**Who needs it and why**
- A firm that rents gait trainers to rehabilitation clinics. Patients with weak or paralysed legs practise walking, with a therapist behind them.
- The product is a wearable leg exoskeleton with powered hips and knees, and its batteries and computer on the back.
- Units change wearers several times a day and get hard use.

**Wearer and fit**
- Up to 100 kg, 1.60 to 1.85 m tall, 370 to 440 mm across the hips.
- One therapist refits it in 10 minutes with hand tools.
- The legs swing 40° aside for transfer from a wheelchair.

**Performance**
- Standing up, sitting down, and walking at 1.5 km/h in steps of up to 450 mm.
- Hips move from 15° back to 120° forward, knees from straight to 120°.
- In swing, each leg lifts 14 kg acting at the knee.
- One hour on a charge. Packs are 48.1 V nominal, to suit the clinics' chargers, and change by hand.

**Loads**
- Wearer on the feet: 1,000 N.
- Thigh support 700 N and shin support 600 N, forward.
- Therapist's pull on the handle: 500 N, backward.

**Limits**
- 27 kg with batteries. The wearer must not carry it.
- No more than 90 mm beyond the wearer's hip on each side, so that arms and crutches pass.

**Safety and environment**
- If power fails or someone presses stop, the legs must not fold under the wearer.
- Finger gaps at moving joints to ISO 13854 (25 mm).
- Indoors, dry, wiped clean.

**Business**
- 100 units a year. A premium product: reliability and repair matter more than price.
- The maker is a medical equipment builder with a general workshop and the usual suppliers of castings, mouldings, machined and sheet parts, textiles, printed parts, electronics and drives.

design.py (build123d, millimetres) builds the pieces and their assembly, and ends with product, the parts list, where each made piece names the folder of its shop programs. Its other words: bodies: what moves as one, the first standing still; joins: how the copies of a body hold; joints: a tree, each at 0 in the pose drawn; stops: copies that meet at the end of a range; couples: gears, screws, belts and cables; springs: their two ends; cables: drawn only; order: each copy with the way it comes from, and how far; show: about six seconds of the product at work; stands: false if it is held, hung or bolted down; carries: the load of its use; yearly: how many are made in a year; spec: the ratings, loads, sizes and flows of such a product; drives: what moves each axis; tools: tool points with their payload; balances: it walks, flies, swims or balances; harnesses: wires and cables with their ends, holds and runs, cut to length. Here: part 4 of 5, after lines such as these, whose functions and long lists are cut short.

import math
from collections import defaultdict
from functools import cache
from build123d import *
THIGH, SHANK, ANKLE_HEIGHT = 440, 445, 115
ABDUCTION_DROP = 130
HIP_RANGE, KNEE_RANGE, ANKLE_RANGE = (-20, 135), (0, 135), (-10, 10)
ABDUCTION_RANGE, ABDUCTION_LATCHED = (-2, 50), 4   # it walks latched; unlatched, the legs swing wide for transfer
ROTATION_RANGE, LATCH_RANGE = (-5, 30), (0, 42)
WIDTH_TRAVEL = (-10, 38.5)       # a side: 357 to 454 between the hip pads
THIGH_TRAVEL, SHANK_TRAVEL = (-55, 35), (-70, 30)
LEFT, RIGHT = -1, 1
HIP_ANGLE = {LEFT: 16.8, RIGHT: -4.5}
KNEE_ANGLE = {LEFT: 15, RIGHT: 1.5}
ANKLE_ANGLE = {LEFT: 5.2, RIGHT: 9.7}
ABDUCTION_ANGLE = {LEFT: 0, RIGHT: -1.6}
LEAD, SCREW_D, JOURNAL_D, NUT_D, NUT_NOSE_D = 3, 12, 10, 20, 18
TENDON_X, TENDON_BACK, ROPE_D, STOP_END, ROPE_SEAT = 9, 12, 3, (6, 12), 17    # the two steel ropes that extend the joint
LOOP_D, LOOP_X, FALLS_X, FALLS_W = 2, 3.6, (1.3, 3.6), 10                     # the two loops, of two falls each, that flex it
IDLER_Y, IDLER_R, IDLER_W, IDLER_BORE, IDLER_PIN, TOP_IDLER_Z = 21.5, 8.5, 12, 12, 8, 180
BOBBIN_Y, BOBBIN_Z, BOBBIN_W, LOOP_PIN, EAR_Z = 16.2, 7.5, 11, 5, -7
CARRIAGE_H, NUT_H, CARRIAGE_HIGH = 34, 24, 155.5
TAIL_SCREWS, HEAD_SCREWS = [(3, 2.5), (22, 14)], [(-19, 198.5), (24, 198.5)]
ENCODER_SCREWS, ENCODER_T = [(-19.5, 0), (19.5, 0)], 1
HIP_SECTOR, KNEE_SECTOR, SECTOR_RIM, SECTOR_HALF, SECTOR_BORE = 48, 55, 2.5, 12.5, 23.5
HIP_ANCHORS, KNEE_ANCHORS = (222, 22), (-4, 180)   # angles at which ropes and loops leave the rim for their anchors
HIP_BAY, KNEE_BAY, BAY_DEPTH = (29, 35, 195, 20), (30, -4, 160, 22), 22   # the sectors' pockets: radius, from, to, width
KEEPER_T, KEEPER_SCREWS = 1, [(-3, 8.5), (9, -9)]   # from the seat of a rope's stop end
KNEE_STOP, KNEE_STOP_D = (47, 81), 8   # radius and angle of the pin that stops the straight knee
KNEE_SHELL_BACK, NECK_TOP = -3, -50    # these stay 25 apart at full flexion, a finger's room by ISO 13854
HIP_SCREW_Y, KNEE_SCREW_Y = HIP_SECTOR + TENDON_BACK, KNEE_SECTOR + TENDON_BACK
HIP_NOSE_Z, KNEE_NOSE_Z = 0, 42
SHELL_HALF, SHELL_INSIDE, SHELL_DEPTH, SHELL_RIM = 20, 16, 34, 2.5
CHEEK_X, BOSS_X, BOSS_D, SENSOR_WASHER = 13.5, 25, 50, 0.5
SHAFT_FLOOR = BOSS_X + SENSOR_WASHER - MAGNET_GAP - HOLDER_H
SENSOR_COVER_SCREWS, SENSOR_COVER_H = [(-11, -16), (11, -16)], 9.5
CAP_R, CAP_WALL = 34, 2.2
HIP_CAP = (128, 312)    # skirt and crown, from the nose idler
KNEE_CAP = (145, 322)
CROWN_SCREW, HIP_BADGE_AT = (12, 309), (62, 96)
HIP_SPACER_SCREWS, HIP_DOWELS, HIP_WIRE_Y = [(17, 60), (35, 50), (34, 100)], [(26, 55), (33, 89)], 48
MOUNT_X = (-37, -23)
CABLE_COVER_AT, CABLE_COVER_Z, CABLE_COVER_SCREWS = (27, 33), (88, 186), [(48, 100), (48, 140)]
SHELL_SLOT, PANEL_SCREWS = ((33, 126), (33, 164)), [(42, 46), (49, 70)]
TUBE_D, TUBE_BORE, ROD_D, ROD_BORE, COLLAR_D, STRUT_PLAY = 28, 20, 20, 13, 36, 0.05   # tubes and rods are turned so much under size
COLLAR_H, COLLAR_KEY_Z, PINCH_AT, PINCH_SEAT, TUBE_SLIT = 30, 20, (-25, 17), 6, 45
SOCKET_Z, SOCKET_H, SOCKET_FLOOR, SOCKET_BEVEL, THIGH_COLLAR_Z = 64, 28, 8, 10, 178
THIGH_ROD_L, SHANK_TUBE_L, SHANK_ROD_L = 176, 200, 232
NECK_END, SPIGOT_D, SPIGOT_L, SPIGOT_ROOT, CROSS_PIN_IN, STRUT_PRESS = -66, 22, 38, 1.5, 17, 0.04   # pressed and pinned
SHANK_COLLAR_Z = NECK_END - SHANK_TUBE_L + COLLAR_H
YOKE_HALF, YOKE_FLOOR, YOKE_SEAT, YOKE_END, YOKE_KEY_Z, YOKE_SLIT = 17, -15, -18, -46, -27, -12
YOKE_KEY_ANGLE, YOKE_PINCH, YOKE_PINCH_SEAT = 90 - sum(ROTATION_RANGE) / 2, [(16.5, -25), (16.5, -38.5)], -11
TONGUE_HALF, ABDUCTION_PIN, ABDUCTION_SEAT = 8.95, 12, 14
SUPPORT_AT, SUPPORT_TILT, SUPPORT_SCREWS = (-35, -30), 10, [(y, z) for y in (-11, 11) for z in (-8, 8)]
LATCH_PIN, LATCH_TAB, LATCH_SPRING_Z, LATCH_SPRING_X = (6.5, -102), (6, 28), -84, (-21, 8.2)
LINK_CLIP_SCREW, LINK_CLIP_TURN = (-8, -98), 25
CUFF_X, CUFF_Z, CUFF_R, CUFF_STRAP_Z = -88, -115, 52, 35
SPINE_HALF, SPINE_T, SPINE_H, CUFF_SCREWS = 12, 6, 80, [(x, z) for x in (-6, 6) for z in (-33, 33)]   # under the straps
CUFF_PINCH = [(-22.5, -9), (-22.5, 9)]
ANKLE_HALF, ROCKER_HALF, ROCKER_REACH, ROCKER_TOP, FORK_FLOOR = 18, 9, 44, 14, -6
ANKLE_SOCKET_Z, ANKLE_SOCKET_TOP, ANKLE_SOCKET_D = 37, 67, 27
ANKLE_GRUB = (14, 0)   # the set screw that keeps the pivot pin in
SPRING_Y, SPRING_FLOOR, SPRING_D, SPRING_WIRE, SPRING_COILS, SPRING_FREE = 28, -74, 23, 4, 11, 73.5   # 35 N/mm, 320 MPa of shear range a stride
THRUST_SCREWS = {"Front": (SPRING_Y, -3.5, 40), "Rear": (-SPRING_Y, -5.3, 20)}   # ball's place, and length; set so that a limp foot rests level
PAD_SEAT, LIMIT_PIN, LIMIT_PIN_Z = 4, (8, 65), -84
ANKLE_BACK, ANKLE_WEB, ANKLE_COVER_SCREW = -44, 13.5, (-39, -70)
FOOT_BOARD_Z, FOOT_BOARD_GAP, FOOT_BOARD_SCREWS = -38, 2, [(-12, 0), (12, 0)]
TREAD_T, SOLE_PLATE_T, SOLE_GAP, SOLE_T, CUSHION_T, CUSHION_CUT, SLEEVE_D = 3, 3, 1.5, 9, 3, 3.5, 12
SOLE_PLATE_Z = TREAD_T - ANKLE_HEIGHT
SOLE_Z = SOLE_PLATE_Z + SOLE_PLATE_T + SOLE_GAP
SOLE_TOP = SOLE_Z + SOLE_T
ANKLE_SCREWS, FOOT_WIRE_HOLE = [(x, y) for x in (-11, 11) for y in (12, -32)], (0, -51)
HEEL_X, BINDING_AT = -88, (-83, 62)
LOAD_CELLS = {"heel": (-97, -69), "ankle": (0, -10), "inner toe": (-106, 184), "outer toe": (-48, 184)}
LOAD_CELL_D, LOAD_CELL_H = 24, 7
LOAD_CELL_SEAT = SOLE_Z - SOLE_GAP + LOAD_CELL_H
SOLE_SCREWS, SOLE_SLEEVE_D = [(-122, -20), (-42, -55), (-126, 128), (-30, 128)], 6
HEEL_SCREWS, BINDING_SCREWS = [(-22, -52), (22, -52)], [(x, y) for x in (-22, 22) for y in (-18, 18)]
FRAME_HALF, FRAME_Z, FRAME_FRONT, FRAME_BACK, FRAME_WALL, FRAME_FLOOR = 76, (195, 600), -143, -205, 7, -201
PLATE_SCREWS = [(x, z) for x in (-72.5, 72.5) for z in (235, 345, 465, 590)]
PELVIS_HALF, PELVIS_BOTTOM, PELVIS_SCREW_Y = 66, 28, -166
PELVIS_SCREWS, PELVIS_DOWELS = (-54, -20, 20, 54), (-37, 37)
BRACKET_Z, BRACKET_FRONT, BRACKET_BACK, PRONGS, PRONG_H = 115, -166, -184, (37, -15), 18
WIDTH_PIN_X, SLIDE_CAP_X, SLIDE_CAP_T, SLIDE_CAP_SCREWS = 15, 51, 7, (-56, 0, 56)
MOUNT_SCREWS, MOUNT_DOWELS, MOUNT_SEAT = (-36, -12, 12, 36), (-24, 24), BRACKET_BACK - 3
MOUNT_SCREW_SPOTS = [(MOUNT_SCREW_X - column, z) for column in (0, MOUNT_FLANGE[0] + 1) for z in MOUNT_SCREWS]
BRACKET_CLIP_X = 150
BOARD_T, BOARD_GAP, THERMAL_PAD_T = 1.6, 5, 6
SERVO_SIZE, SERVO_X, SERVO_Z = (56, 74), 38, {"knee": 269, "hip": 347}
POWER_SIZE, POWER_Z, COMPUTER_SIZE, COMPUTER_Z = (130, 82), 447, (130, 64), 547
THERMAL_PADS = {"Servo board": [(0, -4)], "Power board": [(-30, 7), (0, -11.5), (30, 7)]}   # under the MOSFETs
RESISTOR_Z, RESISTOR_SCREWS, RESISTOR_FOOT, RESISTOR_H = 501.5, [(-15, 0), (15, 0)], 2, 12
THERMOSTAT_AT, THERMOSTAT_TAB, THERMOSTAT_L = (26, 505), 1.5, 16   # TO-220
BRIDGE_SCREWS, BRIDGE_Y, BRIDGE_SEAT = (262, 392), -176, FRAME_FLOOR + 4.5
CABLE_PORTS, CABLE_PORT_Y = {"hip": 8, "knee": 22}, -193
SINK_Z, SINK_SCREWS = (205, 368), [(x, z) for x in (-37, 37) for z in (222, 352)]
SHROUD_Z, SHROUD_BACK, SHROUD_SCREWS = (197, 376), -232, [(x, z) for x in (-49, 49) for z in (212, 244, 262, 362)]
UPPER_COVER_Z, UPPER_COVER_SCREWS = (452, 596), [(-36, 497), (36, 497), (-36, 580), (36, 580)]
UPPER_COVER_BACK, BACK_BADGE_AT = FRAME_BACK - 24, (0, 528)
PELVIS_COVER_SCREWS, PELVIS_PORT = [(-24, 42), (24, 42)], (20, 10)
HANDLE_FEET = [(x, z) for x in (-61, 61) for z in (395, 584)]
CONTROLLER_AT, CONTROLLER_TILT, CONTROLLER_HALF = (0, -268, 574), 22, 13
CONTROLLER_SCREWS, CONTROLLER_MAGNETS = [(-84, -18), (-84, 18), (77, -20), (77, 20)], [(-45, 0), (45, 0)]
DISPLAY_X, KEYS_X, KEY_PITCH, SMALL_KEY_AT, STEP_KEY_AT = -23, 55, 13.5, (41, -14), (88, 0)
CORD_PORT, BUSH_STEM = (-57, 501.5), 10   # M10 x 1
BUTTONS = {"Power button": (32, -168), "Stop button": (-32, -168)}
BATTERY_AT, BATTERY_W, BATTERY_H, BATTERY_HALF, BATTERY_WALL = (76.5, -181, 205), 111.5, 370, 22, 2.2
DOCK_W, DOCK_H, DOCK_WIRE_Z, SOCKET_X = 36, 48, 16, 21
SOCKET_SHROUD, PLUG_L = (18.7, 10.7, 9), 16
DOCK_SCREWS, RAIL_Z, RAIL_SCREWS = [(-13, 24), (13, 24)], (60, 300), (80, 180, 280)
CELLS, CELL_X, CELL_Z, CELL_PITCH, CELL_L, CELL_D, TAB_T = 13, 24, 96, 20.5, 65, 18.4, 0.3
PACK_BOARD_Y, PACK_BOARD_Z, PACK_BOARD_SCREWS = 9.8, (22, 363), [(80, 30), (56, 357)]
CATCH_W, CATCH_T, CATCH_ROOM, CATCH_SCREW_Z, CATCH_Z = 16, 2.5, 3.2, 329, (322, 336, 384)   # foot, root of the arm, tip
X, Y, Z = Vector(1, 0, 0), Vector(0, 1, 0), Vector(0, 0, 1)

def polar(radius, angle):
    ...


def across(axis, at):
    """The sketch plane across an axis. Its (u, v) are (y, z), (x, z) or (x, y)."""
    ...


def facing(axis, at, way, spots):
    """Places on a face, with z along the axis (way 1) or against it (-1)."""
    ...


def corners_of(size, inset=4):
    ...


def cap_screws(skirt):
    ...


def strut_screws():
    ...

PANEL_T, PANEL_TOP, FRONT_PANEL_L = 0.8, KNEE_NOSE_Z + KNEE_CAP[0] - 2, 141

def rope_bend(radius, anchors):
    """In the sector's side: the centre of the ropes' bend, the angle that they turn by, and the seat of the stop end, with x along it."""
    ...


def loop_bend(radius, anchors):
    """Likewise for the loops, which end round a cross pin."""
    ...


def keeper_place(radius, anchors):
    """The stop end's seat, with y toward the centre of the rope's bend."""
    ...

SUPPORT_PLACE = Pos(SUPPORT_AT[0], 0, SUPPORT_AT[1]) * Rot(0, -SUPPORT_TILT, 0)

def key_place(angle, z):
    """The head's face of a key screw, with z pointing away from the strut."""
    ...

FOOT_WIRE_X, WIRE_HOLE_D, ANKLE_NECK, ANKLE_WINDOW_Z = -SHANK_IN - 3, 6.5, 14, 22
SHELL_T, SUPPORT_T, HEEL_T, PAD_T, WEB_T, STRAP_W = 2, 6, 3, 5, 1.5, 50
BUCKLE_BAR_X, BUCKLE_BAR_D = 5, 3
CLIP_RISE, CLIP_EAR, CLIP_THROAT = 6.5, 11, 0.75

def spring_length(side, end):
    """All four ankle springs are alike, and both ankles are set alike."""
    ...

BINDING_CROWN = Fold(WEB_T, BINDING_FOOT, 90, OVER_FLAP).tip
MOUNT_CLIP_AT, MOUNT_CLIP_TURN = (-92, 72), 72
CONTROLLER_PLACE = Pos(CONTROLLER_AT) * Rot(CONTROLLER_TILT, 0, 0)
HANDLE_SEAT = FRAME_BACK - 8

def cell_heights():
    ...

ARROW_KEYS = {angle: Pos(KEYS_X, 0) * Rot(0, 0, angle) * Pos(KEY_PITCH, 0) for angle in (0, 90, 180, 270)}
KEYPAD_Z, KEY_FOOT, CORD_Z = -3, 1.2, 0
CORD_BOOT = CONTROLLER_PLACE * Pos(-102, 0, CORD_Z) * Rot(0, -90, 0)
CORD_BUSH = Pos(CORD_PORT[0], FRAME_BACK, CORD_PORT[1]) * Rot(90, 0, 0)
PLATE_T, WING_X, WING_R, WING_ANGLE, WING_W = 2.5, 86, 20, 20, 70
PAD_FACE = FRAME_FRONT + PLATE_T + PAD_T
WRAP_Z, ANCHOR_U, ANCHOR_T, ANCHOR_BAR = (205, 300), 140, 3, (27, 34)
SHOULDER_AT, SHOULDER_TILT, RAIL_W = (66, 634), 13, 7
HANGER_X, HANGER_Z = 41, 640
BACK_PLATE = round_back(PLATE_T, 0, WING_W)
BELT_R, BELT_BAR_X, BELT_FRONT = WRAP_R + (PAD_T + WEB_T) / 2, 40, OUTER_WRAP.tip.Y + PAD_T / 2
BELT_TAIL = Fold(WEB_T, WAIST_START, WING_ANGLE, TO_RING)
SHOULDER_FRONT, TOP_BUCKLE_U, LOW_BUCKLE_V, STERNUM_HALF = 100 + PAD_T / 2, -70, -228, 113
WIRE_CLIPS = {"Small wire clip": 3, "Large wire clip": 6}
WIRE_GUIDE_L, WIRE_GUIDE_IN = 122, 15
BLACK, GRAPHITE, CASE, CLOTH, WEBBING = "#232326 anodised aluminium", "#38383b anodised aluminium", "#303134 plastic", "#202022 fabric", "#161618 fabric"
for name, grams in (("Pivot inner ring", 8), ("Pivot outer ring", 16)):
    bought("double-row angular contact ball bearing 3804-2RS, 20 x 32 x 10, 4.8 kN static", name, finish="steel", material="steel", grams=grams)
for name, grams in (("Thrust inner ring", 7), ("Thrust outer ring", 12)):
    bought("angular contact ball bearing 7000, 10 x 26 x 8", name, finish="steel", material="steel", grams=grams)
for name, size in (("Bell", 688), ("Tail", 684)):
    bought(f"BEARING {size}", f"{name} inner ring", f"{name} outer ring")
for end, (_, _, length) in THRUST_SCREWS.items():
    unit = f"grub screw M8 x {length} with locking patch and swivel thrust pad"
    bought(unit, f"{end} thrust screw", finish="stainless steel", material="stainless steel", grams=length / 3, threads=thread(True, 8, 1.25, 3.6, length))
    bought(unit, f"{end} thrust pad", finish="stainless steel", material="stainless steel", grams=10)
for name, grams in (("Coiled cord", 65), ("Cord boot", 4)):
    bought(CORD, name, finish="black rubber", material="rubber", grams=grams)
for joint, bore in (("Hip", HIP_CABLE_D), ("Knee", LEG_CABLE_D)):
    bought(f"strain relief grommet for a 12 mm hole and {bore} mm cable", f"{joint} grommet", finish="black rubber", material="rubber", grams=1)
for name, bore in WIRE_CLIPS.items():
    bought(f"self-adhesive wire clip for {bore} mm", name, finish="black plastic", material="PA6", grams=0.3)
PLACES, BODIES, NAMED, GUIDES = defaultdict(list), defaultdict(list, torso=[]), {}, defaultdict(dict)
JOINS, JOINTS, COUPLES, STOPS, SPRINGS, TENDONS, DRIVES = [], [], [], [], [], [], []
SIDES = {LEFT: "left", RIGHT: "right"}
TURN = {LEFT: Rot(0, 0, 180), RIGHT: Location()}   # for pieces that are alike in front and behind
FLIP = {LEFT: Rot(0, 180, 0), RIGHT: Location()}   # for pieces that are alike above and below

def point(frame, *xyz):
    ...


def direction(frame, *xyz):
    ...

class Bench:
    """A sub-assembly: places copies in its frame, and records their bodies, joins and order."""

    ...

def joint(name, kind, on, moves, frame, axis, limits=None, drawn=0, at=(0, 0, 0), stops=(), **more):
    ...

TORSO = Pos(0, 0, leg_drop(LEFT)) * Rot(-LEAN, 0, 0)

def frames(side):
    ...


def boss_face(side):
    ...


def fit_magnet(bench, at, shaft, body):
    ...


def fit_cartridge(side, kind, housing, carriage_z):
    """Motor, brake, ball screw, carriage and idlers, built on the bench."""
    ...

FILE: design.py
def reeve(f, kind, bodies, sector, carriage_z):
    """Two steel ropes (11.8 kN together) go straight to the sector. Two endless spliced loops of creep-free HMPE, grade DM20
    (four falls, 16.4 kN together), go from the bobbin over both idlers, and come at it from the other way."""
    (housing, nut, output), cart, knee = bodies, f[f"{kind} cartridge"], kind == "knee"
    radius, anchors, nose_z, hand = (KNEE_SECTOR, KNEE_ANCHORS, KNEE_NOSE_Z, 1) if knee else (HIP_SECTOR, HIP_ANCHORS, HIP_NOSE_Z, -1)
    rope_seat, loop_pin = (sector * across("X", 0).location * bend(radius, anchors)[2] for bend in (rope_bend, loop_bend))

    def via(body, frame, xyz, way):
        return [body, point(frame, *xyz), direction(frame, *way)]

    def on_rim(x, at, turn):
        return via(output, sector, (hand * x, *polar(radius, at)), (0, *polar(1, at + 90 * hand * turn)))

    span, eye, bobbin = Vector(radius + TENDON_BACK + IDLER_Y, nose_z), (LOOP_PIN + LOOP_D) / 2, carriage_z + BOBBIN_Z
    leave = math.degrees(math.atan2(span.Y, span.X) + math.acos((radius + IDLER_R) / span.length))
    run, off = (0, *polar(1, leave + 90)), polar(-IDLER_R, leave)
    for way in (-1, 1):
        x = way * TENDON_X
        TENDONS.append({"d": ROPE_D, "finish": "steel", "through": [
            via(nut, cart, (x, -TENDON_BACK, carriage_z + ROPE_SEAT + STOP_END[1]), -Z), via(housing, f[kind], (x, radius, 0), -Z), on_rim(x, anchors[0], -1),
            *[via(output, rope_seat, (along, 0, hand * x), X) for along in (0, STOP_END[1])]]})
        for fall, x in zip((-1, 1), (way * x for x in FALLS_X)):
            TENDONS.append({"d": LOOP_D, "finish": "grey fabric", "through": [
                via(nut, cart, (way * LOOP_X, BOBBIN_Y, bobbin - eye), Y * fall), via(nut, cart, (way * LOOP_X, BOBBIN_Y + fall * eye, bobbin), Z),
                via(housing, cart, (x, IDLER_Y - IDLER_R, TOP_IDLER_Z), Z), via(housing, cart, (x, IDLER_Y, TOP_IDLER_Z + IDLER_R), Y),
                via(housing, cart, (x, IDLER_Y + IDLER_R, TOP_IDLER_Z), -Z), via(housing, cart, (x, IDLER_Y + IDLER_R, 0), -Z),
                via(housing, cart, (x, IDLER_Y + off[0], off[1]), run), via(housing, f[kind], (x, *polar(radius, leave)), run),
                *[on_rim(x, anchors[1] - hand * back, 1) for back in (45, 0)],
                via(output, loop_pin, (0, fall * eye, hand * x), X), via(output, loop_pin, (eye, 0, hand * way * sum(FALLS_X) / 2), -Y * fall)]})


MOTOR_RATED, MOTOR_PEAK, JOINT_SPEED = 0.5, 1.4, 172
EFFICIENCY = 0.8   # ball screw 0.92, shoes 0.87: 2350 N in the tendons at peak


def fit_drive(side, kind, housing, output, core):
    """A driven joint: sector and cartridge between two shells. `core` is what else lies between them."""
    name, knee, f = f"{SIDES[side]} {kind}", kind == "knee", frames(side)
    radius, anchors, limits = (KNEE_SECTOR, KNEE_ANCHORS, KNEE_RANGE) if knee else (HIP_SECTOR, HIP_ANCHORS, HIP_RANGE)
    angle, nose_z = (KNEE_ANGLE[side], KNEE_NOSE_Z) if knee else (HIP_ANGLE[side], HIP_NOSE_Z)
    per_degree, screw_y, nut = math.radians(radius), radius + TENDON_BACK, f"{name} nut"
    carriage_z = CARRIAGE_HIGH - per_degree * (angle - limits[0])
    joint(name, "hinge", housing, output.body, f[kind], -X, limits, angle)
    joint(nut, "slide", housing, nut, f[f"{kind} cartridge"], -Z, [per_degree * v for v in limits], per_degree * angle, at=(0, 0, carriage_z))
    cartridge, motor, ball_screw = fit_cartridge(side, kind, housing, carriage_z)

    sector = output.steps[0]["put"][0]
    middle = sum((KNEE_BAY if knee else HIP_BAY)[1:3]) / 2
    output.put(f"{kind.title()} sector lid", Plane((-side * SECTOR_HALF, 0, 0), x_dir=(0, *polar(1, middle)), z_dir=X * side).location, -X * side, glue=sector)
    sensed, sector_side = side if knee else -side, across("X", 0).location
    axle = facing("X", 0, sensed, [(0, 0)])[0]
    shaft = output.put("Pivot shaft", axle, travel=50, press=sector)
    for way in (-1, 1):   # pressed on by their inner rings; the shells then slide over them
        JOINS.append([output.bearing("Pivot", facing("X", way * CHEEK_X, way, [(0, 0)])[0], X * way, housing, output.body)[1], shaft, "press"])
    fit_magnet(output, axle * Pos(0, 0, SHAFT_FLOOR), shaft, output.body)
    rope_seat, loop_pin = (sector_side * bend(radius, anchors)[2] for bend in (rope_bend, loop_bend))
    output.pins(LOOP_PIN, 24, [loop_pin * Pos(0, 0, -12)], sector, hard=True)
    for way in (-1, 1):
        output.put("Tendon sleeve", rope_seat * Pos(0, 0, way * TENDON_X) * Rot(0, 90, 0), X * way, 15)
    keeper = sector_side * keeper_place(radius, anchors)
    for way in (-1, 1):
        output.put("Rope keeper", keeper * Pos(0, 0, way * SECTOR_HALF - KEEPER_T * (way < 0)), keeper.z_axis.direction * way, 5)
        output.screws("Button", 3, 6, [keeper * at for at in facing("Z", way * (SECTOR_HALF + KEEPER_T), way, KEEPER_SCREWS)])
    bench, halves = Bench(f"{name} drive", f[kind], housing), {}
    for way, letter in ((-1, "B"), (1, "A")):
        halves[way] = NAMED[name, way] = bench.place(f"{kind.title()} shell {letter}")
    if knee:
        pin, = output.pins(KNEE_STOP_D, 30, facing("X", -15, 1, [polar(*KNEE_STOP)]), sector, hard=True)
        STOPS.append({"joint": name, "at": limits[0] - angle, "between": [pin, halves[side]]})
    inner = -side if knee else side
    bench.step([halves[-inner]], X)
    for group in (cartridge, output, core):
        bench.take(group, X * inner, 80)
    NAMED[name, "open"] = "@" + core.name
    bench.step([halves[inner]], X * inner, 80)
    for way in (-1, 1):
        for d, spots in ((4, TAIL_SCREWS), (5, HEAD_SCREWS)):
            bench.screws("Sunk", d, 12, facing("X", way * SHELL_HALF, way, [(screw_y + y, nose_z + z) for y, z in spots]))
    bench.put("Pivot plug", boss_face(-side))
    bench.screws("Button", 3, 6, [boss_face(-side) * Pos(*spot, 2) for spot in ENCODER_SCREWS])
    sensor = boss_face(side) * Rot(0, 0, 180)
    bench.several("Nylon washer", [sensor * Pos(spot) for spot in ENCODER_SCREWS])
    NAMED[name, "sensor"] = bench.put("Encoder board", sensor * Pos(0, 0, SENSOR_WASHER))
    bench.screws("Button", 3, 8, [sensor * Pos(*spot, SENSOR_WASHER + ENCODER_T) for spot in ENCODER_SCREWS])

    reeve(f, kind, (housing, nut, output.body), output.frame, carriage_z)
    COUPLES.append({"follows": nut, "drive": name, "ratio": per_degree, "cable": True})
    COUPLES.append({"follows": f"{name} rotor", "drive": nut, "ratio": 360 / LEAD, "between": ball_screw, "unit": True})
    gain = EFFICIENCY * 2 * math.pi * radius / LEAD
    DRIVES.append({"joint": name, "by": motor, "rated": int(MOTOR_RATED * gain), "peak": int(MOTOR_PEAK * gain), "speed": JOINT_SPEED, "brake": True})
    return bench


def fit_cap(bench, piece, way, skirt, at=Location()):
    cap = bench.put(piece, at, X * way)
    bench.screws("Button", 3, 6, [at * place for place in facing("X", way * (SHELL_HALF + CAP_WALL), way, cap_screws(skirt))])
    return cap


def cross_pins(bench, d, z, seats):
    """Two pins, pressed flush from either side, that leave the bore to the wires."""
    for way in (-1, 1):
        bench.pins(5, 8, facing("X", way * (d / 2 - 8), way, [(0, z)]), seats)


def close_collar(bench, place, key_angle):
    """Gives the key screw."""
    key = bench.put("Key screw", place * key_place(key_angle, COLLAR_KEY_Z), travel=20)
    bench.screws("Cap", 6, 16, [place * facing("X", PINCH_SEAT, 1, [PINCH_AT])[0]])
    return key


def fit_foot(side):
    """Foot plate, ankle block, springs and ankle link with the shank rod."""
    name, f, body, rod_body = SIDES[side], frames(side), f"{SIDES[side]} foot", f"{SIDES[side]} lower shank"
    bench = Bench(body, f["foot"], body)
    plate = NAMED[name, "foot plate"] = bench.put(f"{name.title()} foot plate")
    NAMED[name, "load cells"] = bench.several("Load cell", [Pos(side * x, y, LOAD_CELL_SEAT - LOAD_CELL_H) for x, y in LOAD_CELLS.values()], -Z, glue=plate)
    bench.put("Cushion", Pos(0, 0, SOLE_TOP))
    bench.several("Cushion sleeve", facing("Z", SOLE_TOP, 1, ANKLE_SCREWS))
    block = NAMED[name, "ankle block"] = bench.put("Ankle block")
    bench.screws("Sunk", 6, 25, facing("Z", SOLE_Z, -1, ANKLE_SCREWS))
    board = Plane((0, ANKLE_BACK, FOOT_BOARD_Z), x_dir=X, z_dir=-Y).location
    bench.several("Short spacer", [board * Pos(spot) for spot in FOOT_BOARD_SCREWS])
    NAMED[name, "foot board"] = bench.put("Foot board", board * Pos(0, 0, FOOT_BOARD_GAP))
    bench.screws("Button", 3, 8, [board * Pos(*spot, FOOT_BOARD_GAP + ENCODER_T) for spot in FOOT_BOARD_SCREWS])

    def layer(piece, low, thickness, way, **joins):
        return bench.put(piece, Pos(0, 0, low + thickness * (side == LEFT)) * FLIP[side], way, **joins)

    sole, sleeves = layer("Sole plate", SOLE_PLATE_Z, SOLE_PLATE_T, -Z), [(side * x, y) for x, y in SOLE_SCREWS]
    bench.several("Sole sleeve", facing("Z", SOLE_Z - SOLE_GAP, 1, sleeves))
    bench.screws("Button", 4, 10, facing("Z", LOAD_CELL_SEAT, 1, sleeves))
    layer("Tread", -ANKLE_HEIGHT, TREAD_T, -Z, glue=sole)
    layer("Insole", SOLE_TOP, SHELL_T, Z, glue=plate)
    bench.put("Heel bracket", Plane((side * HEEL_X, 0, SOLE_TOP), x_dir=-Y, z_dir=-X).location, Z)
    instep = Pos(side * BINDING_AT[0], BINDING_AT[1], SOLE_TOP)
    binding = NAMED[name, "binding"] = bench.put("Binding plate", instep * Rot(90, 0, 0), Z)
    bench.screws("Button", 4, 10, [Pos(side * HEEL_X + x, y, SOLE_TOP + HEEL_T) for x, y in HEEL_SCREWS] + [instep * Pos(x, y, SHELL_T) for x, y in BINDING_SCREWS])
    flaps = [bench.put("Binding flap", instep * turn * Rot(90, 0, 0), Z) for turn in TURN.values()]
    buckle = bench.put("Buckle", instep * Pos(0, 0, BINDING_CROWN.Y - WEB_T / 2))
    for turn, flap in zip(TURN.values(), flaps):   # each strap's lower eye is sewn shut round the plate's bar; the flap only pads it
        bench.wrap("Binding strap", instep * turn * Rot(90, 0, 0), sew=[flap] + [buckle] * (flap == flaps[0]))

    rocker = Bench(f"{name} ankle link", f["ankle"], rod_body)
    link = rocker.put("Ankle link")
    rocker.guide(f"{name} foot", "ankle", "Wire grommet", facing("Y", 4 - ANKLE_NECK, -1, [(0, ANKLE_WINDOW_Z)])[0], press=link)
    bench.pins(*LIMIT_PIN, [Pos(0, y, LIMIT_PIN_Z) for y in (-SPRING_Y, SPRING_Y)], block, travel=105)
    for end, (y, z, length) in THRUST_SCREWS.items():
        spring, ball = bench.put(f"{name.title()} {end.lower()} spring", Pos(0, y, SPRING_FLOOR), travel=95), Pos(0, y, z)
        screw = rocker.place(f"{end} thrust screw", ball)
        rocker.step([screw, rocker.place(f"{end} thrust pad", ball * Rot(ANKLE_ANGLE[side], 0, 0))], -Z)
        if end == "Front":
            rocker.put("Ankle knob", ball * Pos(0, 0, length) * Rot(0, 90, 0), Z, glue=screw)
        SPRINGS.append({"copy": spring, "from": [body, point(f["foot"], 0, y, SPRING_FLOOR)],
                        "to": [rod_body, point(f["foot"], 0, y, SPRING_FLOOR + spring_length(side, end))]})
    rod = NAMED[name, "shank rod"] = rocker.put("Shank rod", Pos(0, 0, ANKLE_SOCKET_Z + SHANK_ROD_L), press=link)
    cross_pins(rocker, ANKLE_SOCKET_D, ANKLE_SOCKET_TOP - CROSS_PIN_IN, [link, rod])
    rocker.put("Ankle bush", facing("X", -ROCKER_HALF, 1, [(0, 0)])[0], press=link)
    bench.take(rocker, Z)
    bench.pins(10, 36, facing("X", -side * ANKLE_HALF, side, [(0, 0)]), block, hard=True)
    bench.screws("Set", 4, 8, facing("Z", 13, 1, [ANKLE_GRUB]))
    return bench, rod, [link, block]


def fit_shank(bench, side, sector):
    """Shank tube, and on it the shin cuff and the collar."""
    name, body = SIDES[side], f"{SIDES[side]} shank"
    cuff, centre = Bench(f"{name} cuff", frames(side)["shank"] * Pos(0, 0, CUFF_Z) * FLIP[side], body), Pos(CUFF_X, 0, 0)
    arm = cuff.put("Shin arm")
    shell = cuff.put("Shin shell", centre, -Y)
    cuff.screws("Button", 4, 8, [centre * at for at in facing("Y", CUFF_R, -1, CUFF_SCREWS)])
    cuff.put("Shin pad", centre, -Y, 80, glue=shell)   # pad and straps hold by hook and loop, with which the straps also close
    for way in (-1, 1):
        cuff.wrap("Shin strap", centre * Pos(0, 0, way * CUFF_STRAP_Z), glue=shell)
    bench.frame, bench.body = frames(side)["shank"], body
    tube = bench.put("Shank tube", Pos(0, 0, NECK_END) * Rot(0, 180, 0), travel=150, press=sector)
    cross_pins(bench, TUBE_D, NECK_END - CROSS_PIN_IN, [tube, sector])
    bench.take(cuff, -Z, 220)
    JOINS.append([arm, tube, "clamp"])
    bench.screws("Cap", 5, 16, [Pos(0, 0, CUFF_Z) * FLIP[side] * at for at in facing("X", 7, 1, CUFF_PINCH)])
    place = Pos(0, 0, SHANK_COLLAR_Z) * Rot(0, 180, 0)
    bench.put("Shank collar", place, clamp=tube)
    return tube, place


def fit_leg(side):
    name, f = SIDES[side], frames(side)
    hip, link_body, yoke_body, rod_body, thigh, shank, lower, foot = (
        f"{name} {link}" for link in ("hip drive", "hip link", "yoke", "upper thigh", "thigh", "shank", "lower shank", "foot"))

    arm = Bench(link_body, f["link"], link_body)
    link = arm.put(f"{name.title()} hip link")
    spring = arm.put("Latch spring", facing("X", side * LATCH_SPRING_X[0], side, [(0, LATCH_SPRING_Z)])[0])
    latch = arm.put("Latch", TURN[side], X * side, body=f"{name} latch")
    arm.pins(5, 26, facing("Y", -13, 1, [(side * LATCH_PIN[0], LATCH_PIN[1])]), link, hard=True)
    SPRINGS.append({"copy": spring, **{end: [body, point(f["link"], side * x, 0, LATCH_SPRING_Z)]
                                      for end, body, x in zip(("from", "to"), (link_body, f"{name} latch"), LATCH_SPRING_X)}})
    spacer = Bench(f"{name} hip spacer", f["hip"], hip)
    spacer_block = spacer.put("Hip spacer")
    hip_drive = fit_drive(side, "hip", hip, arm, spacer)
    hip_drive.screws("Sunk", 5, 12, facing("X", -side * SHELL_HALF, -side, HIP_SPACER_SCREWS))
    for key, piece, y, z, lean in (("shell", "Large wire clip", HIP_SCREW_Y, 186, 0), ("edge", "Small wire clip", 24, 36, -90)):
        at = Pos(side * (SHELL_HALF + 1 + WIRE_CLIPS[piece] / 2), y, z) * Rot(lean, 0, 0) * TURN[side]
        hip_drive.guide(f"{name} hip", key, piece, at, X * side, glue=NAMED[f"{name} hip", side])
    fit_cap(hip_drive, f"{name.title()} inner hip cap", side, HIP_CAP[0], Pos(0, HIP_SCREW_Y, HIP_NOSE_Z))
    hip_drive.pins(5, 20, facing("X", side * 8, side, HIP_DOWELS), spacer_block, hard=True)
    to_root = f["hip"].inverse() * f["root"]
    mount = NAMED[name, "mount"] = hip_drive.put(f"{name.title()} hip mount", to_root, X * side)
    hip_drive.screws("Cap", 5, 25, facing("X", side * 30, side, HIP_SPACER_SCREWS))
    hip_drive.pins(5, 20, [to_root * at for at in facing("Y", BRACKET_FRONT + 8, -1, [(side * sum(MOUNT_X) / 2, BRACKET_Z + z) for z in MOUNT_DOWELS])], mount)

    strut, collar_place = Bench(f"{name} thigh strut", f["knee"], thigh), Pos(0, 0, THIGH_COLLAR_Z)
    socket = strut.put("Thigh socket", Pos(0, 0, SOCKET_Z))
    tube = strut.put("Thigh tube", Pos(0, 0, SOCKET_Z + SOCKET_FLOOR), glue=socket)
    strut.put("Thigh collar", collar_place, clamp=tube)
    rod = strut.put("Thigh rod", Pos(0, 0, THIGH - ABDUCTION_DROP + YOKE_SEAT), travel=110, body=rod_body)
    key = close_collar(strut, collar_place, 0)
    disc = Bench(f"{name} knee sector", f["sector"], shank)
    sector = NAMED[name, "sector"] = disc.put(f"{name.title()} knee sector")
    disc.guide(f"{name} foot", "neck", "Wire grommet", Pos(side * FOOT_WIRE_X, 0, NECK_TOP - 3), press=sector)
    disc.guide(f"{name} foot", "mouth", "Wire guide", Pos(side * FOOT_WIRE_X, 0, NECK_END - SPIGOT_L + WIRE_GUIDE_IN - WIRE_GUIDE_L + 3), -Z, glue=sector)
    knee_joints = len(JOINTS)
    knee_drive = fit_drive(side, "knee", thigh, disc, strut)
    for way in (-1, 1):
        knee_drive.screws("Sunk", 5, 12, facing("X", way * SHELL_HALF, way, strut_screws()))
    at = Pos(-side * (SHELL_HALF + 1 + WIRE_CLIPS["Small wire clip"] / 2), 4, 50) * TURN[-side]
    knee_drive.guide(f"{name} foot", "thigh", "Small wire clip", at, -X * side, glue=NAMED[f"{name} knee", -side])
    fit_panel(knee_drive, "Side panel", f"{name} knee", -side)
    fit_panel(knee_drive, "Outer panel", f"{name} knee", side)
    knee_drive.screws("Button", 3, 6, facing("X", side * (SHELL_HALF + PANEL_T), side, PANEL_SCREWS))
    NAMED[name, "cable cover"] = knee_drive.put(f"{name.title()} cable cover", way=X * side)
    knee_drive.screws("Button", 3, 8, facing("X", side * (SHELL_HALF + 4), side, CABLE_COVER_SCREWS))
    knee_joints = [JOINTS.pop(knee_joints) for _ in JOINTS[knee_joints:]]

    leg = Bench(f"{name} leg", f["yoke"], yoke_body)
    leg.take(knee_drive)
    fork = Bench(yoke_body, f["yoke"], yoke_body)
    yoke = fork.put(f"{name.title()} yoke")
    for way in (-1, 1):   # pressed outward, from within the fork
        bush = fork.place("Abduction bush", facing("Y", way * (TONGUE_HALF + 0.05), way, [(0, 0)])[0], press=yoke)
        fork.steps.append({"put": [bush], "path": [[travel * v for v in direction(fork.frame, *axis)] for axis, travel in ((Y, -8 * way), (Z, 30))]})
    leg.take(fork, Z, 40)
    stop = leg.put("Key screw", key_place(90 - side * (90 - YOKE_KEY_ANGLE), YOKE_KEY_Z), travel=11)
    leg.screws("Cap", 6, 25, facing("Y", YOKE_PINCH_SEAT, -1, [(side * x, z) for x, z in YOKE_PINCH]))
    leg.take(hip_drive, Z, 60)
    leg.pins(ABDUCTION_PIN, 32, facing("Y", 16, -1, [(0, 0)]), link, hard=True, body=link_body)

    shank_tube, place = fit_shank(leg, side, sector)
    foot_bench, shank_rod, ankle_stop = fit_foot(side)
    leg.take(foot_bench, -Z, 120)
    shank_key = close_collar(leg, place, 180)

    joint(f"{name} latch", "hinge", link_body, f"{name} latch", f["link"], -Y * side, LATCH_RANGE, at=(side * LATCH_PIN[0], 0, LATCH_PIN[1]), stops=[[latch, link]] * 2)
    joint(f"{name} abduction", "hinge", link_body, yoke_body, f["yoke"], -Y * side, ABDUCTION_RANGE, ABDUCTION_ANGLE[side], stops=[[yoke, link]] * 2,
          after={f"{name} latch": LATCH_RANGE[1]}, holds_by="load")   # the wearer's leg moves it; shut, the latch is a third stop, at 4 degrees
    joint(f"{name} thigh rotation", "hinge", yoke_body, rod_body, f["yoke"], -Z * side, ROTATION_RANGE, at=(0, 0, YOKE_KEY_Z), stops=[[rod, stop]] * 2, holds_by=[yoke, rod])
    joint(f"{name} thigh length", "slide", rod_body, thigh, f["knee"], -Z, THIGH_TRAVEL, at=(0, 0, THIGH_COLLAR_Z), stops=[[key, rod]] * 2, holds_by=[tube, rod])
    JOINTS.extend(knee_joints)
    joint(f"{name} shank length", "slide", shank, lower, f["shank"], -Z, SHANK_TRAVEL, at=(0, 0, SHANK_COLLAR_Z), stops=[[shank_rod, shank_key]] * 2, holds_by=[shank_tube, shank_rod])
    joint(f"{name} ankle", "hinge", lower, foot, f["ankle"], X, ANKLE_RANGE, ANKLE_ANGLE[side], stops=[ankle_stop] * 2)
    return leg


def clip_places(side):
    """The clips on hip bracket, hip mount and hip link."""
    f, top = frames(side), BRACKET_Z + PRONGS[0] + PRONG_H / 2
    link_screw = Plane((side * LINK_CLIP_SCREW[0], 13, LINK_CLIP_SCREW[1]), x_dir=X * side, z_dir=Y).location
    return {"bracket": TORSO * Pos(side * BRACKET_CLIP_X, BRACKET_BACK - 1 + CLIP_EAR, top) * Rot(0, 0, -90),
            "mount": f["root"] * Plane((side * MOUNT_X[0], *MOUNT_CLIP_AT), x_dir=(0, *polar(-1, MOUNT_CLIP_TURN)), z_dir=-X * side).location,
            "link": f["link"] * link_screw * Rot(0, 0, -side * LINK_CLIP_TURN) * Pos(-CLIP_EAR, 0)}


def fit_panel(bench, piece, drive, way):
    return bench.put(piece, across("X", way * SHELL_HALF - PANEL_T * (way < 0)).location, X * way, 10, glue=NAMED[drive, way])


def close_leg(bench, side):
    """Caps, covers and panels, over the wires."""
    name, f = SIDES[side], frames(side)
    for kind, body, skirt in (("hip", f"{name} hip drive", HIP_CAP[0]), ("knee", f"{name} thigh", KNEE_CAP[0])):
        bench.frame, bench.body = f[f"{kind} cartridge"], body
        for way, letter in ((-1, "B"), (1, "A")):
            if kind == "knee" or way != side:
                fit_cap(bench, f"Knee cap {letter}" if kind == "knee" else f"{name.title()} outer hip cap", way, skirt)
        if kind == "knee":
            bench.screws("Tapping", 2.9, 13, facing("X", 4, 1, [CROWN_SCREW]))
        bench.frame = f[kind] * boss_face(side)
        cover = bench.put(f"{kind.title()} sensor cover", travel=15)
        bench.screws("Button", 3, 10, facing("Z", 5, 1, SENSOR_COVER_SCREWS))
        if kind == "hip":
            foam = bench.put("Hip foam", Pos(0, 0, SENSOR_COVER_H), glue=cover)
            bench.put("Hip pad cover", Pos(0, 0, SENSOR_COVER_H), glue=foam)
            bench.frame = f["hip"]
            panel = fit_panel(bench, "Hip panel", f"{name} hip", -side)
            bench.put("Badge", facing("X", -side * (SHELL_HALF + PANEL_T), -side, [HIP_BADGE_AT])[0], glue=panel)
    bench.frame, knee = f["knee"], f"{name} knee"
    bench.put("Front panel", Plane((0, KNEE_SCREW_Y + SHELL_DEPTH, PANEL_TOP - FRONT_PANEL_L / 2), x_dir=X, z_dir=Y).location, glue=NAMED[knee, side])
    bench.frame, bench.body = f["yoke"] * TURN[side] * SUPPORT_PLACE * Rot(180 * (side == LEFT), 0, 0), f"{name} yoke"
    support = bench.put("Thigh support", way=-X, travel=20)
    bench.screws("Sunk", 5, 16, facing("X", -SUPPORT_T, -1, SUPPORT_SCREWS))
    bench.put("Thigh pad", way=(-1, -1, 0), glue=support)   # the pad, and the strap's lap, hold by hook and loop
    bench.wrap("Thigh strap", sew=bench.wrap("Thigh loop"), glue=support)
    bench.frame, bench.body = f["foot"], f"{name} foot"
    bench.put("Ankle cover", way=-Y)
    for way in (-1, 1):
        bench.screws("Button", 3, 8, facing("X", way * (ANKLE_HALF + 2), way, [ANKLE_COVER_SCREW]))


def fit_battery(side, latch):
    """Thirteen cells in series: 48.1 V, 2 Ah."""
    name = SIDES[side]
    stack, heights = Bench(f"{name} cells", frames(side)["battery"], "torso"), cell_heights()
    cells = stack.several("Cell", [facing("X", CELL_X + CELL_L * (k % 2), 1 - 2 * (k % 2), [(0, z)])[0] for k, z in enumerate(heights)])
    tabs = []
    for outer, x, way in ((0, CELL_X - TAB_T, -X), (1, CELL_X + CELL_L, X)):
        end = (CELLS - 1) * outer
        row = [stack.place("Link tab", across("X", x).location * Pos(0, heights[k]), weld=cells[k:k + 2]) for k in range(1 - outer, CELLS - 1, 2)]
        row.append(stack.place("End tab", across("X", x).location * Pos(0, heights[end]), weld=cells[end]))
        stack.step(row, way, 10)
        tabs += row
    bench = Bench(f"{name} battery", frames(side)["battery"], "torso")
    tray = bench.put("Battery tray", snap=latch)
    bench.take(stack, Y)
    JOINS.extend([cell, tray, "glue"] for cell in cells)
    board = NAMED[name, "pack board"] = bench.put("Pack board", Plane((0, PACK_BOARD_Y, 0), x_dir=-X, z_dir=Y).location, solder=tabs)
    bench.screws("Tapping", 2.9, 9.5, facing("Y", PACK_BOARD_Y + BOARD_T, 1, PACK_BOARD_SCREWS))
    NAMED[name, "plug"] = bench.put("Battery plug", Pos(SOCKET_X, 0, DOCK_H), Y, glue=tray)
    bench.put("Battery lid", way=Y, glue=tray, snap=latch)
    return bench


def fit_controller():
    frame = TORSO * CONTROLLER_PLACE
    keypad = Bench("keypad", frame, "torso")
    board = keypad.put("Keypad board", Pos(0, 0, KEYPAD_Z))
    keys = [("Orange arrow key" if angle % 180 == 0 else "Grey arrow key", at) for angle, at in ARROW_KEYS.items()]
    keys += [("Enter key", Pos(KEYS_X, 0)), ("Menu key", Pos(SMALL_KEY_AT)), ("Step key", Pos(STEP_KEY_AT))]
    keypad.several("Key switch", [Pos(at.position + Z * (KEYPAD_Z + BOARD_T)) for _, at in keys], solder=board)
    keypad.put("Display", Pos(DISPLAY_X, 0), solder=board)
    bench = Bench("controller", frame, "torso")
    bench.put("Controller top")
    bench.step([bench.place(*key) for key in keys], -Z)
    bench.take(keypad, -Z)
    NAMED["keypad"], NAMED["boot"] = board, bench.put("Cord boot", CONTROLLER_PLACE.inverse() * CORD_BOOT, -Z)
    base = bench.put("Controller base", way=-Z)
    bench.screws("Tapping", 2.9, 13, facing("Z", KEYPAD_Z - 3, -1, CONTROLLER_SCREWS))
    return bench, bench.several("Cradle magnet", [Pos(*spot, -CONTROLLER_HALF) for spot in CONTROLLER_MAGNETS], -Z, glue=base)


def board_place(x, z):
    return Plane((x, FRAME_FLOOR + BOARD_GAP, z), x_dir=-X, z_dir=Y).location


def fit_textiles(bench):
    plate = bench.put("Back plate", way=Y, travel=20)
    bench.screws("Sunk", 3, 8, facing("Y", FRAME_FRONT + PLATE_T, 1, PLATE_SCREWS))
    webbing = defaultdict(list)
    for z in WRAP_Z:
        buckle = [bench.place(piece, Plane((0, BELT_FRONT, z), x_dir=X, z_dir=Y).location) for piece in ("Belt socket", "Belt plug")]
        bench.step(buckle, Y)
        for side in SIDES:
            place = Pos(0, 0, z) * FLIP[side]
            bench.put("Strap anchor", place * BACK_PLATE.at(ANCHOR_U), travel=5)
            bench.screws("Button", 4, 8, [place * BACK_PLATE.at(ANCHOR_U) * Pos(0, 0, ANCHOR_T)])
            bench.put("Anchor nut", place * BACK_PLATE.at(ANCHOR_U) * Pos(0, 0, -PLATE_T) * Rot(180, 0, 0), travel=10)
            ring = bench.put("D-ring", place * BELT_TAIL.at(BELT_TAIL.end) * Pos(0, 0, -WEB_T - BUCKLE_BAR_D / 2), Y)
            webbing[side].append(bench.wrap("Waist webbing", place, sew=[ring] + buckle[:1] * (side == LEFT)))
    back_pad = bench.put("Back pad", way=Y, travel=20, glue=plate)   # self-adhesive hook and loop: it peels off the plate's screws
    bench.put("Seat flap", way=-Z, travel=20, sew=back_pad)
    for cushion, z in (("Back", 478), ("Lumbar", 266), ("Lumbar", 132)):
        place = Plane((0, PAD_FACE, z), x_dir=-X, z_dir=Y).location
        bench.put(f"{cushion} foam", place, glue=back_pad)
        bench.put(f"{cushion} cover", place, sew=back_pad)
    bench.wrap("Inner wrap", sew=webbing[RIGHT])
    bench.wrap("Outer wrap", sew=webbing[LEFT])
    # One eye on each buckle is sewn shut. The other strap is only threaded: it is pulled to set a length, and drawn out to open chest or foot
    rails = {}
    for side in SIDES:
        place = Plane((side * SHOULDER_AT[0], 0, SHOULDER_AT[1]), x_dir=Y, z_dir=X.rotate(Axis.Y, -side * SHOULDER_TILT)).location
        strap = bench.wrap("Shoulder strap", place)
        rails[side] = bench.wrap("Sternum rail", place, sew=strap)
        for piece, at in (("Shoulder top", Plane((TOP_BUCKLE_U, -WEB_T / 2, 0), x_dir=-X, z_dir=Y)), ("Shoulder tail", Plane((SHOULDER_FRONT, LOW_BUCKLE_V, 0), x_dir=-Y, z_dir=X))):
            buckle = bench.put("Buckle", place * at.location)
            bench.wrap("Buckle tab", place * at.location * Rot(90, 0, 0), sew=[strap, buckle])
            bench.wrap(piece, place)   # its eye is sewn shut round a bar of the back plate
        bench.put("Shoulder sleeve", place * Pos(-STRAP_W / 2, -WEB_T / 2, 0) * Rot(0, 90, 0), place.y_axis.direction, 10, sew=strap)
    chest = Plane((0, SHOULDER_FRONT + 4, 473), x_dir=-X, z_dir=Y).location
    buckle = bench.put("Buckle", chest)
    for side in SIDES:
        bench.wrap("Sternum strap", chest * TURN[side] * Rot(90, 0, 0), sew=[rails[side]] + [buckle] * (side == LEFT))

def fit_robot():
    bench = Bench("robot", TORSO, "torso")
    frame = NAMED["frame"] = bench.put("Torso frame")
    pelvis = Bench("pelvis", TORSO, "torso")
    block = pelvis.put("Pelvis block")
    pelvis.pins(5, 16, facing("Z", FRAME_Z[0] - 9, 1, [(x, PELVIS_SCREW_Y) for x in PELVIS_DOWELS]), block)
    stops = pelvis.pins(5, 16, facing("Y", BRACKET_FRONT + 12, -1, [(side * WIDTH_PIN_X, BRACKET_Z + side * PRONGS[1]) for side in SIDES]), block)
    brackets = [pelvis.put("Hip bracket", Pos(0, 0, BRACKET_Z) * FLIP[side], -Y, body=f"{name} hip drive") for side, name in SIDES.items()]
    for side, stop, bracket in zip(SIDES, stops, brackets):
        place = Pos(side * SLIDE_CAP_X, BRACKET_BACK, BRACKET_Z)
        cap = pelvis.put("Slide cap", place, -Y)
        pelvis.screws("Cap", 6, 20, [place * at for at in facing("Y", -9, -1, [(0, z) for z in SLIDE_CAP_SCREWS if z])])
        pelvis.screws("Sunk", 6, 16, [place * at for at in facing("Y", -SLIDE_CAP_T, -1, [(0, 0)])])
        joint(f"{SIDES[side]} hip width", "slide", "torso", f"{SIDES[side]} hip drive", TORSO, X * side, WIDTH_TRAVEL,
              at=(0, BRACKET_FRONT, BRACKET_Z), stops=[[bracket, stop]] * 2, holds_by=[cap, bracket])
    bench.take(pelvis, -Z, 20)
    bench.screws("Cap", 6, 16, facing("Z", FRAME_Z[0] + FRAME_WALL, 1, [(x, PELVIS_SCREW_Y) for x in PELVIS_SCREWS]))
    bench.put("Heat sink", Pos(0, FRAME_BACK, 0), -Y)
    bench.screws("Button", 3, 8, facing("Y", FRAME_BACK - 4, -1, SINK_SCREWS))
    for piece, spots in (("Shroud", SHROUD_SCREWS), ("Upper cover", UPPER_COVER_SCREWS)):
        cover = bench.put(piece, way=-Y)
        bench.screws("Button", 3, 8, facing("Y", FRAME_BACK - 4, -1, spots))
    bench.put("Badge", facing("Y", UPPER_COVER_BACK + 0.8, -1, [BACK_BADGE_AT])[0], glue=cover)
    handle = bench.put("Handle", way=-Y)
    bench.screws("Cap", 5, 20, facing("Y", HANDLE_SEAT, -1, HANDLE_FEET))
    bench.several("Handle nut", facing("Y", FRAME_FLOOR, 1, HANDLE_FEET))
    cradle = bench.several("Cradle magnet", [CONTROLLER_PLACE * Pos(*spot, -CONTROLLER_HALF - 3) for spot in CONTROLLER_MAGNETS], glue=handle)
    controller, magnets = fit_controller()
    bench.take(controller, CONTROLLER_PLACE.z_axis.direction)
    JOINS.extend([a, b, "magnet"] for a, b in zip(magnets, cradle))
    NAMED["bush"] = bench.put("Cord bush", CORD_BUSH, travel=12)
    bench.put("Locknut", facing("Y", FRAME_FLOOR, 1, [CORD_PORT])[0])
    bench.wrap("Coiled cord")   # not threaded: it is one piece with its boot and bush, and hangs from them
    for piece, spot in BUTTONS.items():
        NAMED[piece] = bench.put(piece, Pos(*spot, FRAME_Z[1]))
    for side, name in SIDES.items():
        for kind, x in CABLE_PORTS.items():
            NAMED[f"{name} {kind}", "grommet"] = bench.put(f"{kind.title()} grommet", Pos(side * x, CABLE_PORT_Y, FRAME_Z[0]), travel=15, press=frame)
        bench.put("Hip grommet", facing("X", side * FRAME_HALF, -side, [(BATTERY_AT[1], BATTERY_AT[2] + DOCK_WIRE_Z)])[0], travel=10, press=frame)

    boards = [("Servo board", SERVO_SIZE, side * SERVO_X, z, (f"{name} {kind}", "servo")) for side, name in SIDES.items() for kind, z in SERVO_Z.items()]
    boards += [("Power board", POWER_SIZE, 0, POWER_Z, "power"), ("Computer board", COMPUTER_SIZE, 0, COMPUTER_Z, "computer")]
    for piece, size, x, z, key in boards:
        place = board_place(x, z)
        for spot in THERMAL_PADS.get(piece, ()):
            bench.put("Thermal pad", place * Pos(*spot, -BOARD_GAP), travel=70, glue=frame)
        bench.several("Board spacer", [place * Pos(*spot, -BOARD_GAP) for spot in corners_of(size)], travel=70)
        NAMED[key] = bench.put(piece, place, travel=70)
        bench.screws("Button", 3, 10, [place * Pos(*spot, BOARD_T) for spot in corners_of(size)])
    place = board_place(0, RESISTOR_Z) * Pos(0, 0, -BOARD_GAP)
    NAMED["resistor"] = bench.put("Brake resistor", place, travel=70)   # on heat paste: a sit-down of 500 J warms the frame by half a degree
    bench.screws("Cap", 4, 6, [place * Pos(*spot, RESISTOR_FOOT) for spot in RESISTOR_SCREWS])
    place = Plane((THERMOSTAT_AT[0], FRAME_FLOOR, THERMOSTAT_AT[1]), x_dir=X, z_dir=Y).location
    NAMED["thermostat"] = bench.put("Thermostat", place, travel=70)
    bench.screws("Button", 3, 6, [place * Pos(0, 0, THERMOSTAT_TAB)])
    NAMED["bridge"] = bench.put("Cable bridge", way=Y, travel=70)
    bench.screws("Button", 3, 8, facing("Y", BRIDGE_SEAT, 1, [(0, z) for z in BRIDGE_SCREWS]))

    for side, name in SIDES.items():
        bench.frame, bench.body = frames(side)["battery"], "torso"
        bench.put("Battery rail", way=X)
        bench.screws("Sunk", 4, 12, facing("X", 6, 1, [(0, z) for z in RAIL_SCREWS]))
        dock = bench.put("Battery dock", way=X)
        bench.screws("Button", 3, 10, facing("X", 3.5, 1, DOCK_SCREWS))
        NAMED[name, "socket"] = bench.put("Battery socket", Pos(SOCKET_X, 0, DOCK_H), glue=dock)
        bench.frame, bench.body = TORSO, f"{name} hip drive"
        bench.take(fit_leg(side), Y, 20)
        bench.screws("Cap", 6, 30, facing("Y", MOUNT_SEAT, -1, [(side * x, BRACKET_Z + z) for x, z in MOUNT_SCREW_SPOTS]))
        for where, place in clip_places(side).items():
            bench.frame, bench.body = place, f"{name} hip link" if where == "link" else f"{name} hip drive"
            NAMED[name, "clip", where] = bench.put("Twin clip" if where == "bracket" else "Cable clip", travel=5)
            NAMED["wired"], = bench.screws("Button", 3, 8, [Pos(CLIP_EAR, 0, 2)])
    for side in SIDES:
        close_leg(bench, side)
    bench.frame, bench.body = TORSO, "torso"
    bench.put("Pelvis cover", way=-Y, travel=60)
    bench.screws("Button", 3, 10, facing("Y", BRACKET_BACK + 0.2 - 4, -1, PELVIS_COVER_SCREWS))
    fit_textiles(bench)
    for side in SIDES:
        bench.frame = frames(side)["battery"]
        latch = bench.put("Battery latch", way=X)
        bench.screws("Sunk", 3, 8, facing("X", -0.5, 1, [(0, CATCH_SCREW_Z)]))
        bench.take(fit_battery(side, latch), Z, 340)
    return bench.steps


ORDER = fit_robot()
# A spliced loop of cord through the back plate's ears
HANGER = {"d": 5, "finish": WEBBING, "through": [["torso", point(TORSO, x, FRAME_FRONT + y, HANGER_Z - sag), direction(TORSO, *way)] for x, y, sag, way in (
    (0, 12, 3, -X), (-HANGER_X + 10, 12, 0, -X), (-HANGER_X, 1, 0, -Y), (0, -30, 5, X), (HANGER_X, 1, 0, Y), (HANGER_X - 10, 12, 0, -X), (0, 12, 3, -X))]}


#
# Each leg is wired on the bench, and plugs in under the pelvis cover. The foot lead has a plug of its own behind the cable cover.
# The thin sleeved branches to the joint sensors and across the knee lie in clips on the shells
#
# Beside the motor phases, each sensor has a screened cable of its own. Its drain has a pin in the plug pair, and is earthed at the servo board only.
#
# Rails  48 V packs: two of 13 cells, 12 A each (fused), joined by ideal diodes on the power board
#        48 V drives: cut by the stop button, the computer and the resistor's thermostat; 7 A fuse and AWG18 pair to each servo board
#        the stop button's second contact opens ENABLE, which shuts the bridges and sets the brakes; the computer watches that the rail falls
#        above 56.5 V a chopper burns what braking feeds back, up to 470 W; the computer watches that it lets go
#        5 V, 1 A from the power board (1.5 A fuse): computer, and through 4.7 ohm and a 0.2 A resettable fuse the cord. Each servo board makes its own 12, 5 and 3.3 V
# Motor (4.5 A, 13 A peak)      bridge of its servo board, J2      hip or leg harness
# Motor encoder, joint sensor   servo board J4.1-6, J4.7-10        hip or leg harness
# Brake (48 V, 0.15 A)          servo board J4.17-18, 0.5 A fuse   hip or leg harness
# Heel and toe load cells       foot board J2, then J4.11-15       sole harness, foot lead, leg harness
# Brake resistor (8.3 A)        power board J14, 10 A fuse         its leads
# Thermostat                    power board J15                    its leads
# Power and stop buttons        power board J12, J13               their leads
# Keys and display              keypad board, computer board J2    coiled cord

HARNESSES = []
FRAME_KEY = "by length, and a label"
SUPPLY = [("GND", "black"), ("+48V", "red")]
PHASES = [(phase, "black") for phase in "UVW"]   # told apart by marker sleeves
SENSOR = [("+5V", "red"), ("GND", "black")]
SCREENED_D = {3: 2.4, 4: 2.6, 5: 2.8}


class Loom:
    """One harness. Places are given in `frame`."""

    def __init__(self, name, after, frame=TORSO):
        self.frame, self.data = frame, {"name": name, "after": after, "ends": {}, "holds": {}, "runs": [], "wires": []}
        HARNESSES.append(self.data)

    def plug(self, key, board, ref, **more):
        self.data["ends"][key] = {"board": board, "ref": ref, **more}

    def end(self, key, on, by, at, out, row, **more):
        self.data["ends"][key] = {"on": on, "by": by, "at": point(self.frame, *at), "out": direction(self.frame, *out), "row": direction(self.frame, *row), **more}

    def pair(self, other, by, body, at, out, row, after, key="pair", **more):
        """A plug pair between this harness, whose wires leave along `out`, and another."""
        common = {"by": by, "body": body, "at": point(self.frame, *at), "row": direction(self.frame, *row), **more}
        self.data["ends"][key] = common | {"out": direction(self.frame, *out), "mates": f"{other.data['name']}.pair"}
        other.data["ends"]["pair"] = common | {"out": direction(self.frame, *-out), "mates": f"{self.data['name']}.{key}", "after": after}

    def hold(self, key, at, along, **how):
        self.data["holds"][key] = {"at": point(self.frame, *at), "along": direction(self.frame, *along), **how}

    def run(self, *via, **more):
        self.data["runs"].append({"via": [point(self.frame, *v) if isinstance(v, tuple) else v for v in via], **more})

    def wires(self, start, end, nets, size="AWG26", amps=0.05, first=(1, 1), insulation="silicone"):
        for k, (net, colour) in enumerate(nets):
            self.data["wires"].append([net, f"{start}.{first[0] + k}", f"{end}.{first[1] + k}", f"{size} {colour} {insulation}", amps])

    def strip(self, key, at, along, body):
        self.data["ends"][f"{key} strip"] = {"by": "strip", "body": body, "at": point(self.frame, *at), "along": direction(self.frame, *along)}

    def screened(self, start, end, nets, first):
        """A miniature high-flex cable. Its drain takes the pin after its cores."""
        cores = [[net, str(first[0] + k), str(first[1] + k), colour, 0.05] for k, (net, colour) in enumerate([*nets, ("GND", "drain")])]
        self.data.setdefault("cables", []).append({"kind": f"{len(nets)}x0.08 screened robot cable", "d": SCREENED_D[len(nets)], "from": start, "to": end, "cores": cores})


def jumper(name, start, end, length, way, nets, *wire):
    loom = Loom(name, NAMED["wired"])
    loom.plug("a", *start, keyed=FRAME_KEY)
    loom.plug("b", *end, keyed=FRAME_KEY)
    loom.run("a", length, *way, "b", cover="twisted")
    loom.wires("a", "b", nets, *wire)


def wire_backpack():
    power, computer = NAMED["power"], NAMED["computer"]
    bus = [("CANH", "yellow"), ("CANL", "green"), ("ENABLE", "white")]
    outlets = (("right hip", 50, 31), ("right knee", 36, 15), ("left knee", -17, -38), ("left hip", -32, -51))
    for k, (name, supply_x, bus_x) in enumerate(outlets):
        servo, far = NAMED[name, "servo"], "knee" in name
        jumper(f"{name} supply", (power, f"J{3 + k}"), (servo, "J1"), 145 if far else 60, [(supply_x, -150, 358) if far else (supply_x, -158, 396)],
               [SUPPLY[0], (f"DRIVE{k + 1}>+48V", "red")], "AWG18", 5)
        jumper(f"{name} bus", (power, f"J{7 + k}"), (servo, "J3"), 150 if far else 65, [(bus_x, -153, 358) if far else (bus_x, -170, 400)], bus + SENSOR[1:])
    jumper("computer link", (power, "J11"), (computer, "J1"), 72, [(0, -166, RESISTOR_Z)],
           sorted(SENSOR * 2) + bus + [("PERMIT", "orange"), ("BUS_ADC", "blue"), ("RAIL_ADC", "violet"), ("DUMP_ADC", "grey")], "AWG26", 0.4)
    loom = Loom("brake resistor leads", NAMED["wired"])
    loom.plug("board", power, "J14", keyed=FRAME_KEY)
    loom.end("resistor", NAMED["resistor"], "lead", (-6.5, FRAME_FLOOR + RESISTOR_H, RESISTOR_Z), (-0.5, 0.87, 0), Z, pitch=5)
    loom.run("board", 125, (-44, -157, 460), (-25, -166, 490), "resistor", cover="twisted")
    loom.wires("board", "resistor", [("DUMP", "blue"), ("DUMP_PLUS", "red")], "AWG18", 8.3)
    loom = Loom("thermostat leads", NAMED["wired"])
    loom.plug("board", power, "J15")
    loom.end("thermostat", NAMED["thermostat"], "lead", (THERMOSTAT_AT[0] + THERMOSTAT_L, FRAME_FLOOR + 2.8, THERMOSTAT_AT[1]), X, Z, pitch=5)
    loom.run("board", 70, (50, -174, 490), (54, -190, 504), "thermostat", cover="twisted")
    loom.wires("board", "thermostat", [("PERMIT", "orange"), ("COOL", "orange")])
    for (piece, (x, y)), ref, nets in zip(BUTTONS.items(), ("J12", "J13"), (("POWER_KEY", "GND"), ("STOP_IN", "STOP_OUT", "COOL", "ENABLE"))):
        loom = Loom(f"{piece.lower()} lead", NAMED["wired"])
        loom.plug("board", power, ref)
        loom.end("button", NAMED[piece], "solder", (x, y, FRAME_Z[1] - 20), -Z, X, pitch=12 / len(nets))
        loom.run("board", 110, (x * 1.3, y, 515), "button", cover="twisted")
        loom.wires("board", "button", zip(nets, ("orange", "orange", "white", "white")), "AWG24")
    for name, frame, depth, board, ref, length in (("bush", CORD_BUSH, -BUSH_STEM, computer, "J2", 52), ("boot", CORD_BOOT, -4, NAMED["keypad"], "J1", 25)):
        loom = Loom(f"cord cores at the {name}", NAMED["wired" if name == "bush" else name], TORSO * frame)
        loom.plug("board", board, ref)
        loom.end("cord", NAMED[name], "lead", (0, 0, depth), -Z, Y)
        loom.run("board", length, "cord")
        loom.wires("board", "cord", [("+5V_KEY" if name == "bush" else "+5V", "red"), SENSOR[1], ("KEY_CANH", "yellow"), ("KEY_CANL", "green")], amps=0.1)


def wire_battery(side):
    name, frame = SIDES[side], frames(side)["battery"]
    loom = Loom(f"{name} pack leads", NAMED[name, "plug"], frame)
    loom.plug("board", NAMED[name, "pack board"], "J1", out=direction(frame, 0, -1, 0))
    loom.end("plug", NAMED[name, "plug"], "solder", (SOCKET_X, 0, DOCK_H + PLUG_L), Z, X, pitch=7.2)
    loom.run("board", 70, (44, -9, 74), (28, -3, 80), "plug")
    loom.wires("board", "plug", [("PACK", "red"), ("OUT_MINUS", "black")], "AWG16", 10)
    loom = Loom(f"{name} battery lead", NAMED["wired"], frame)
    loom.end("socket", NAMED[name, "socket"], "lead", (SOCKET_X, 0, DOCK_H - 10), -Z, -X, pitch=7.2)
    loom.plug("board", NAMED["power"], "J1" if side == RIGHT else "J2", keyed=FRAME_KEY)
    loom.frame, wall = TORSO, side * (FRAME_HALF - FRAME_WALL - 2.7)
    for key, z in (("low", 280), ("high", 405)):
        loom.hold(key, (wall, -160, z), Z, by="tape", on=NAMED["frame"])
    loom.run("socket", 110, (side * 73, BATTERY_AT[1], BATTERY_AT[2] + DOCK_WIRE_Z), (side * 59, -170, 238), "low", 127, "high", 65, (side * 60, -155, 440), "board")
    loom.wires("socket", "board", [SUPPLY[0], (f"PACK_{name[0].upper()}", "red")], "AWG16", 10)


PAIR_Y, PAIR_Z = -201.5, 156
BRAKE_WIRES, FOOT_WIRES = [("BRAKE_PLUS", "red"), ("BRAKE", "blue")], SENSOR + [("HEEL", "yellow"), ("TOE", "green")]


def guided(loom, guides, **more):
    for key, (copy, loom.frame) in GUIDES[guides].items():
        loom.hold(key, (0, 0, 0), Z, by=copy, **more.get(key, {}))
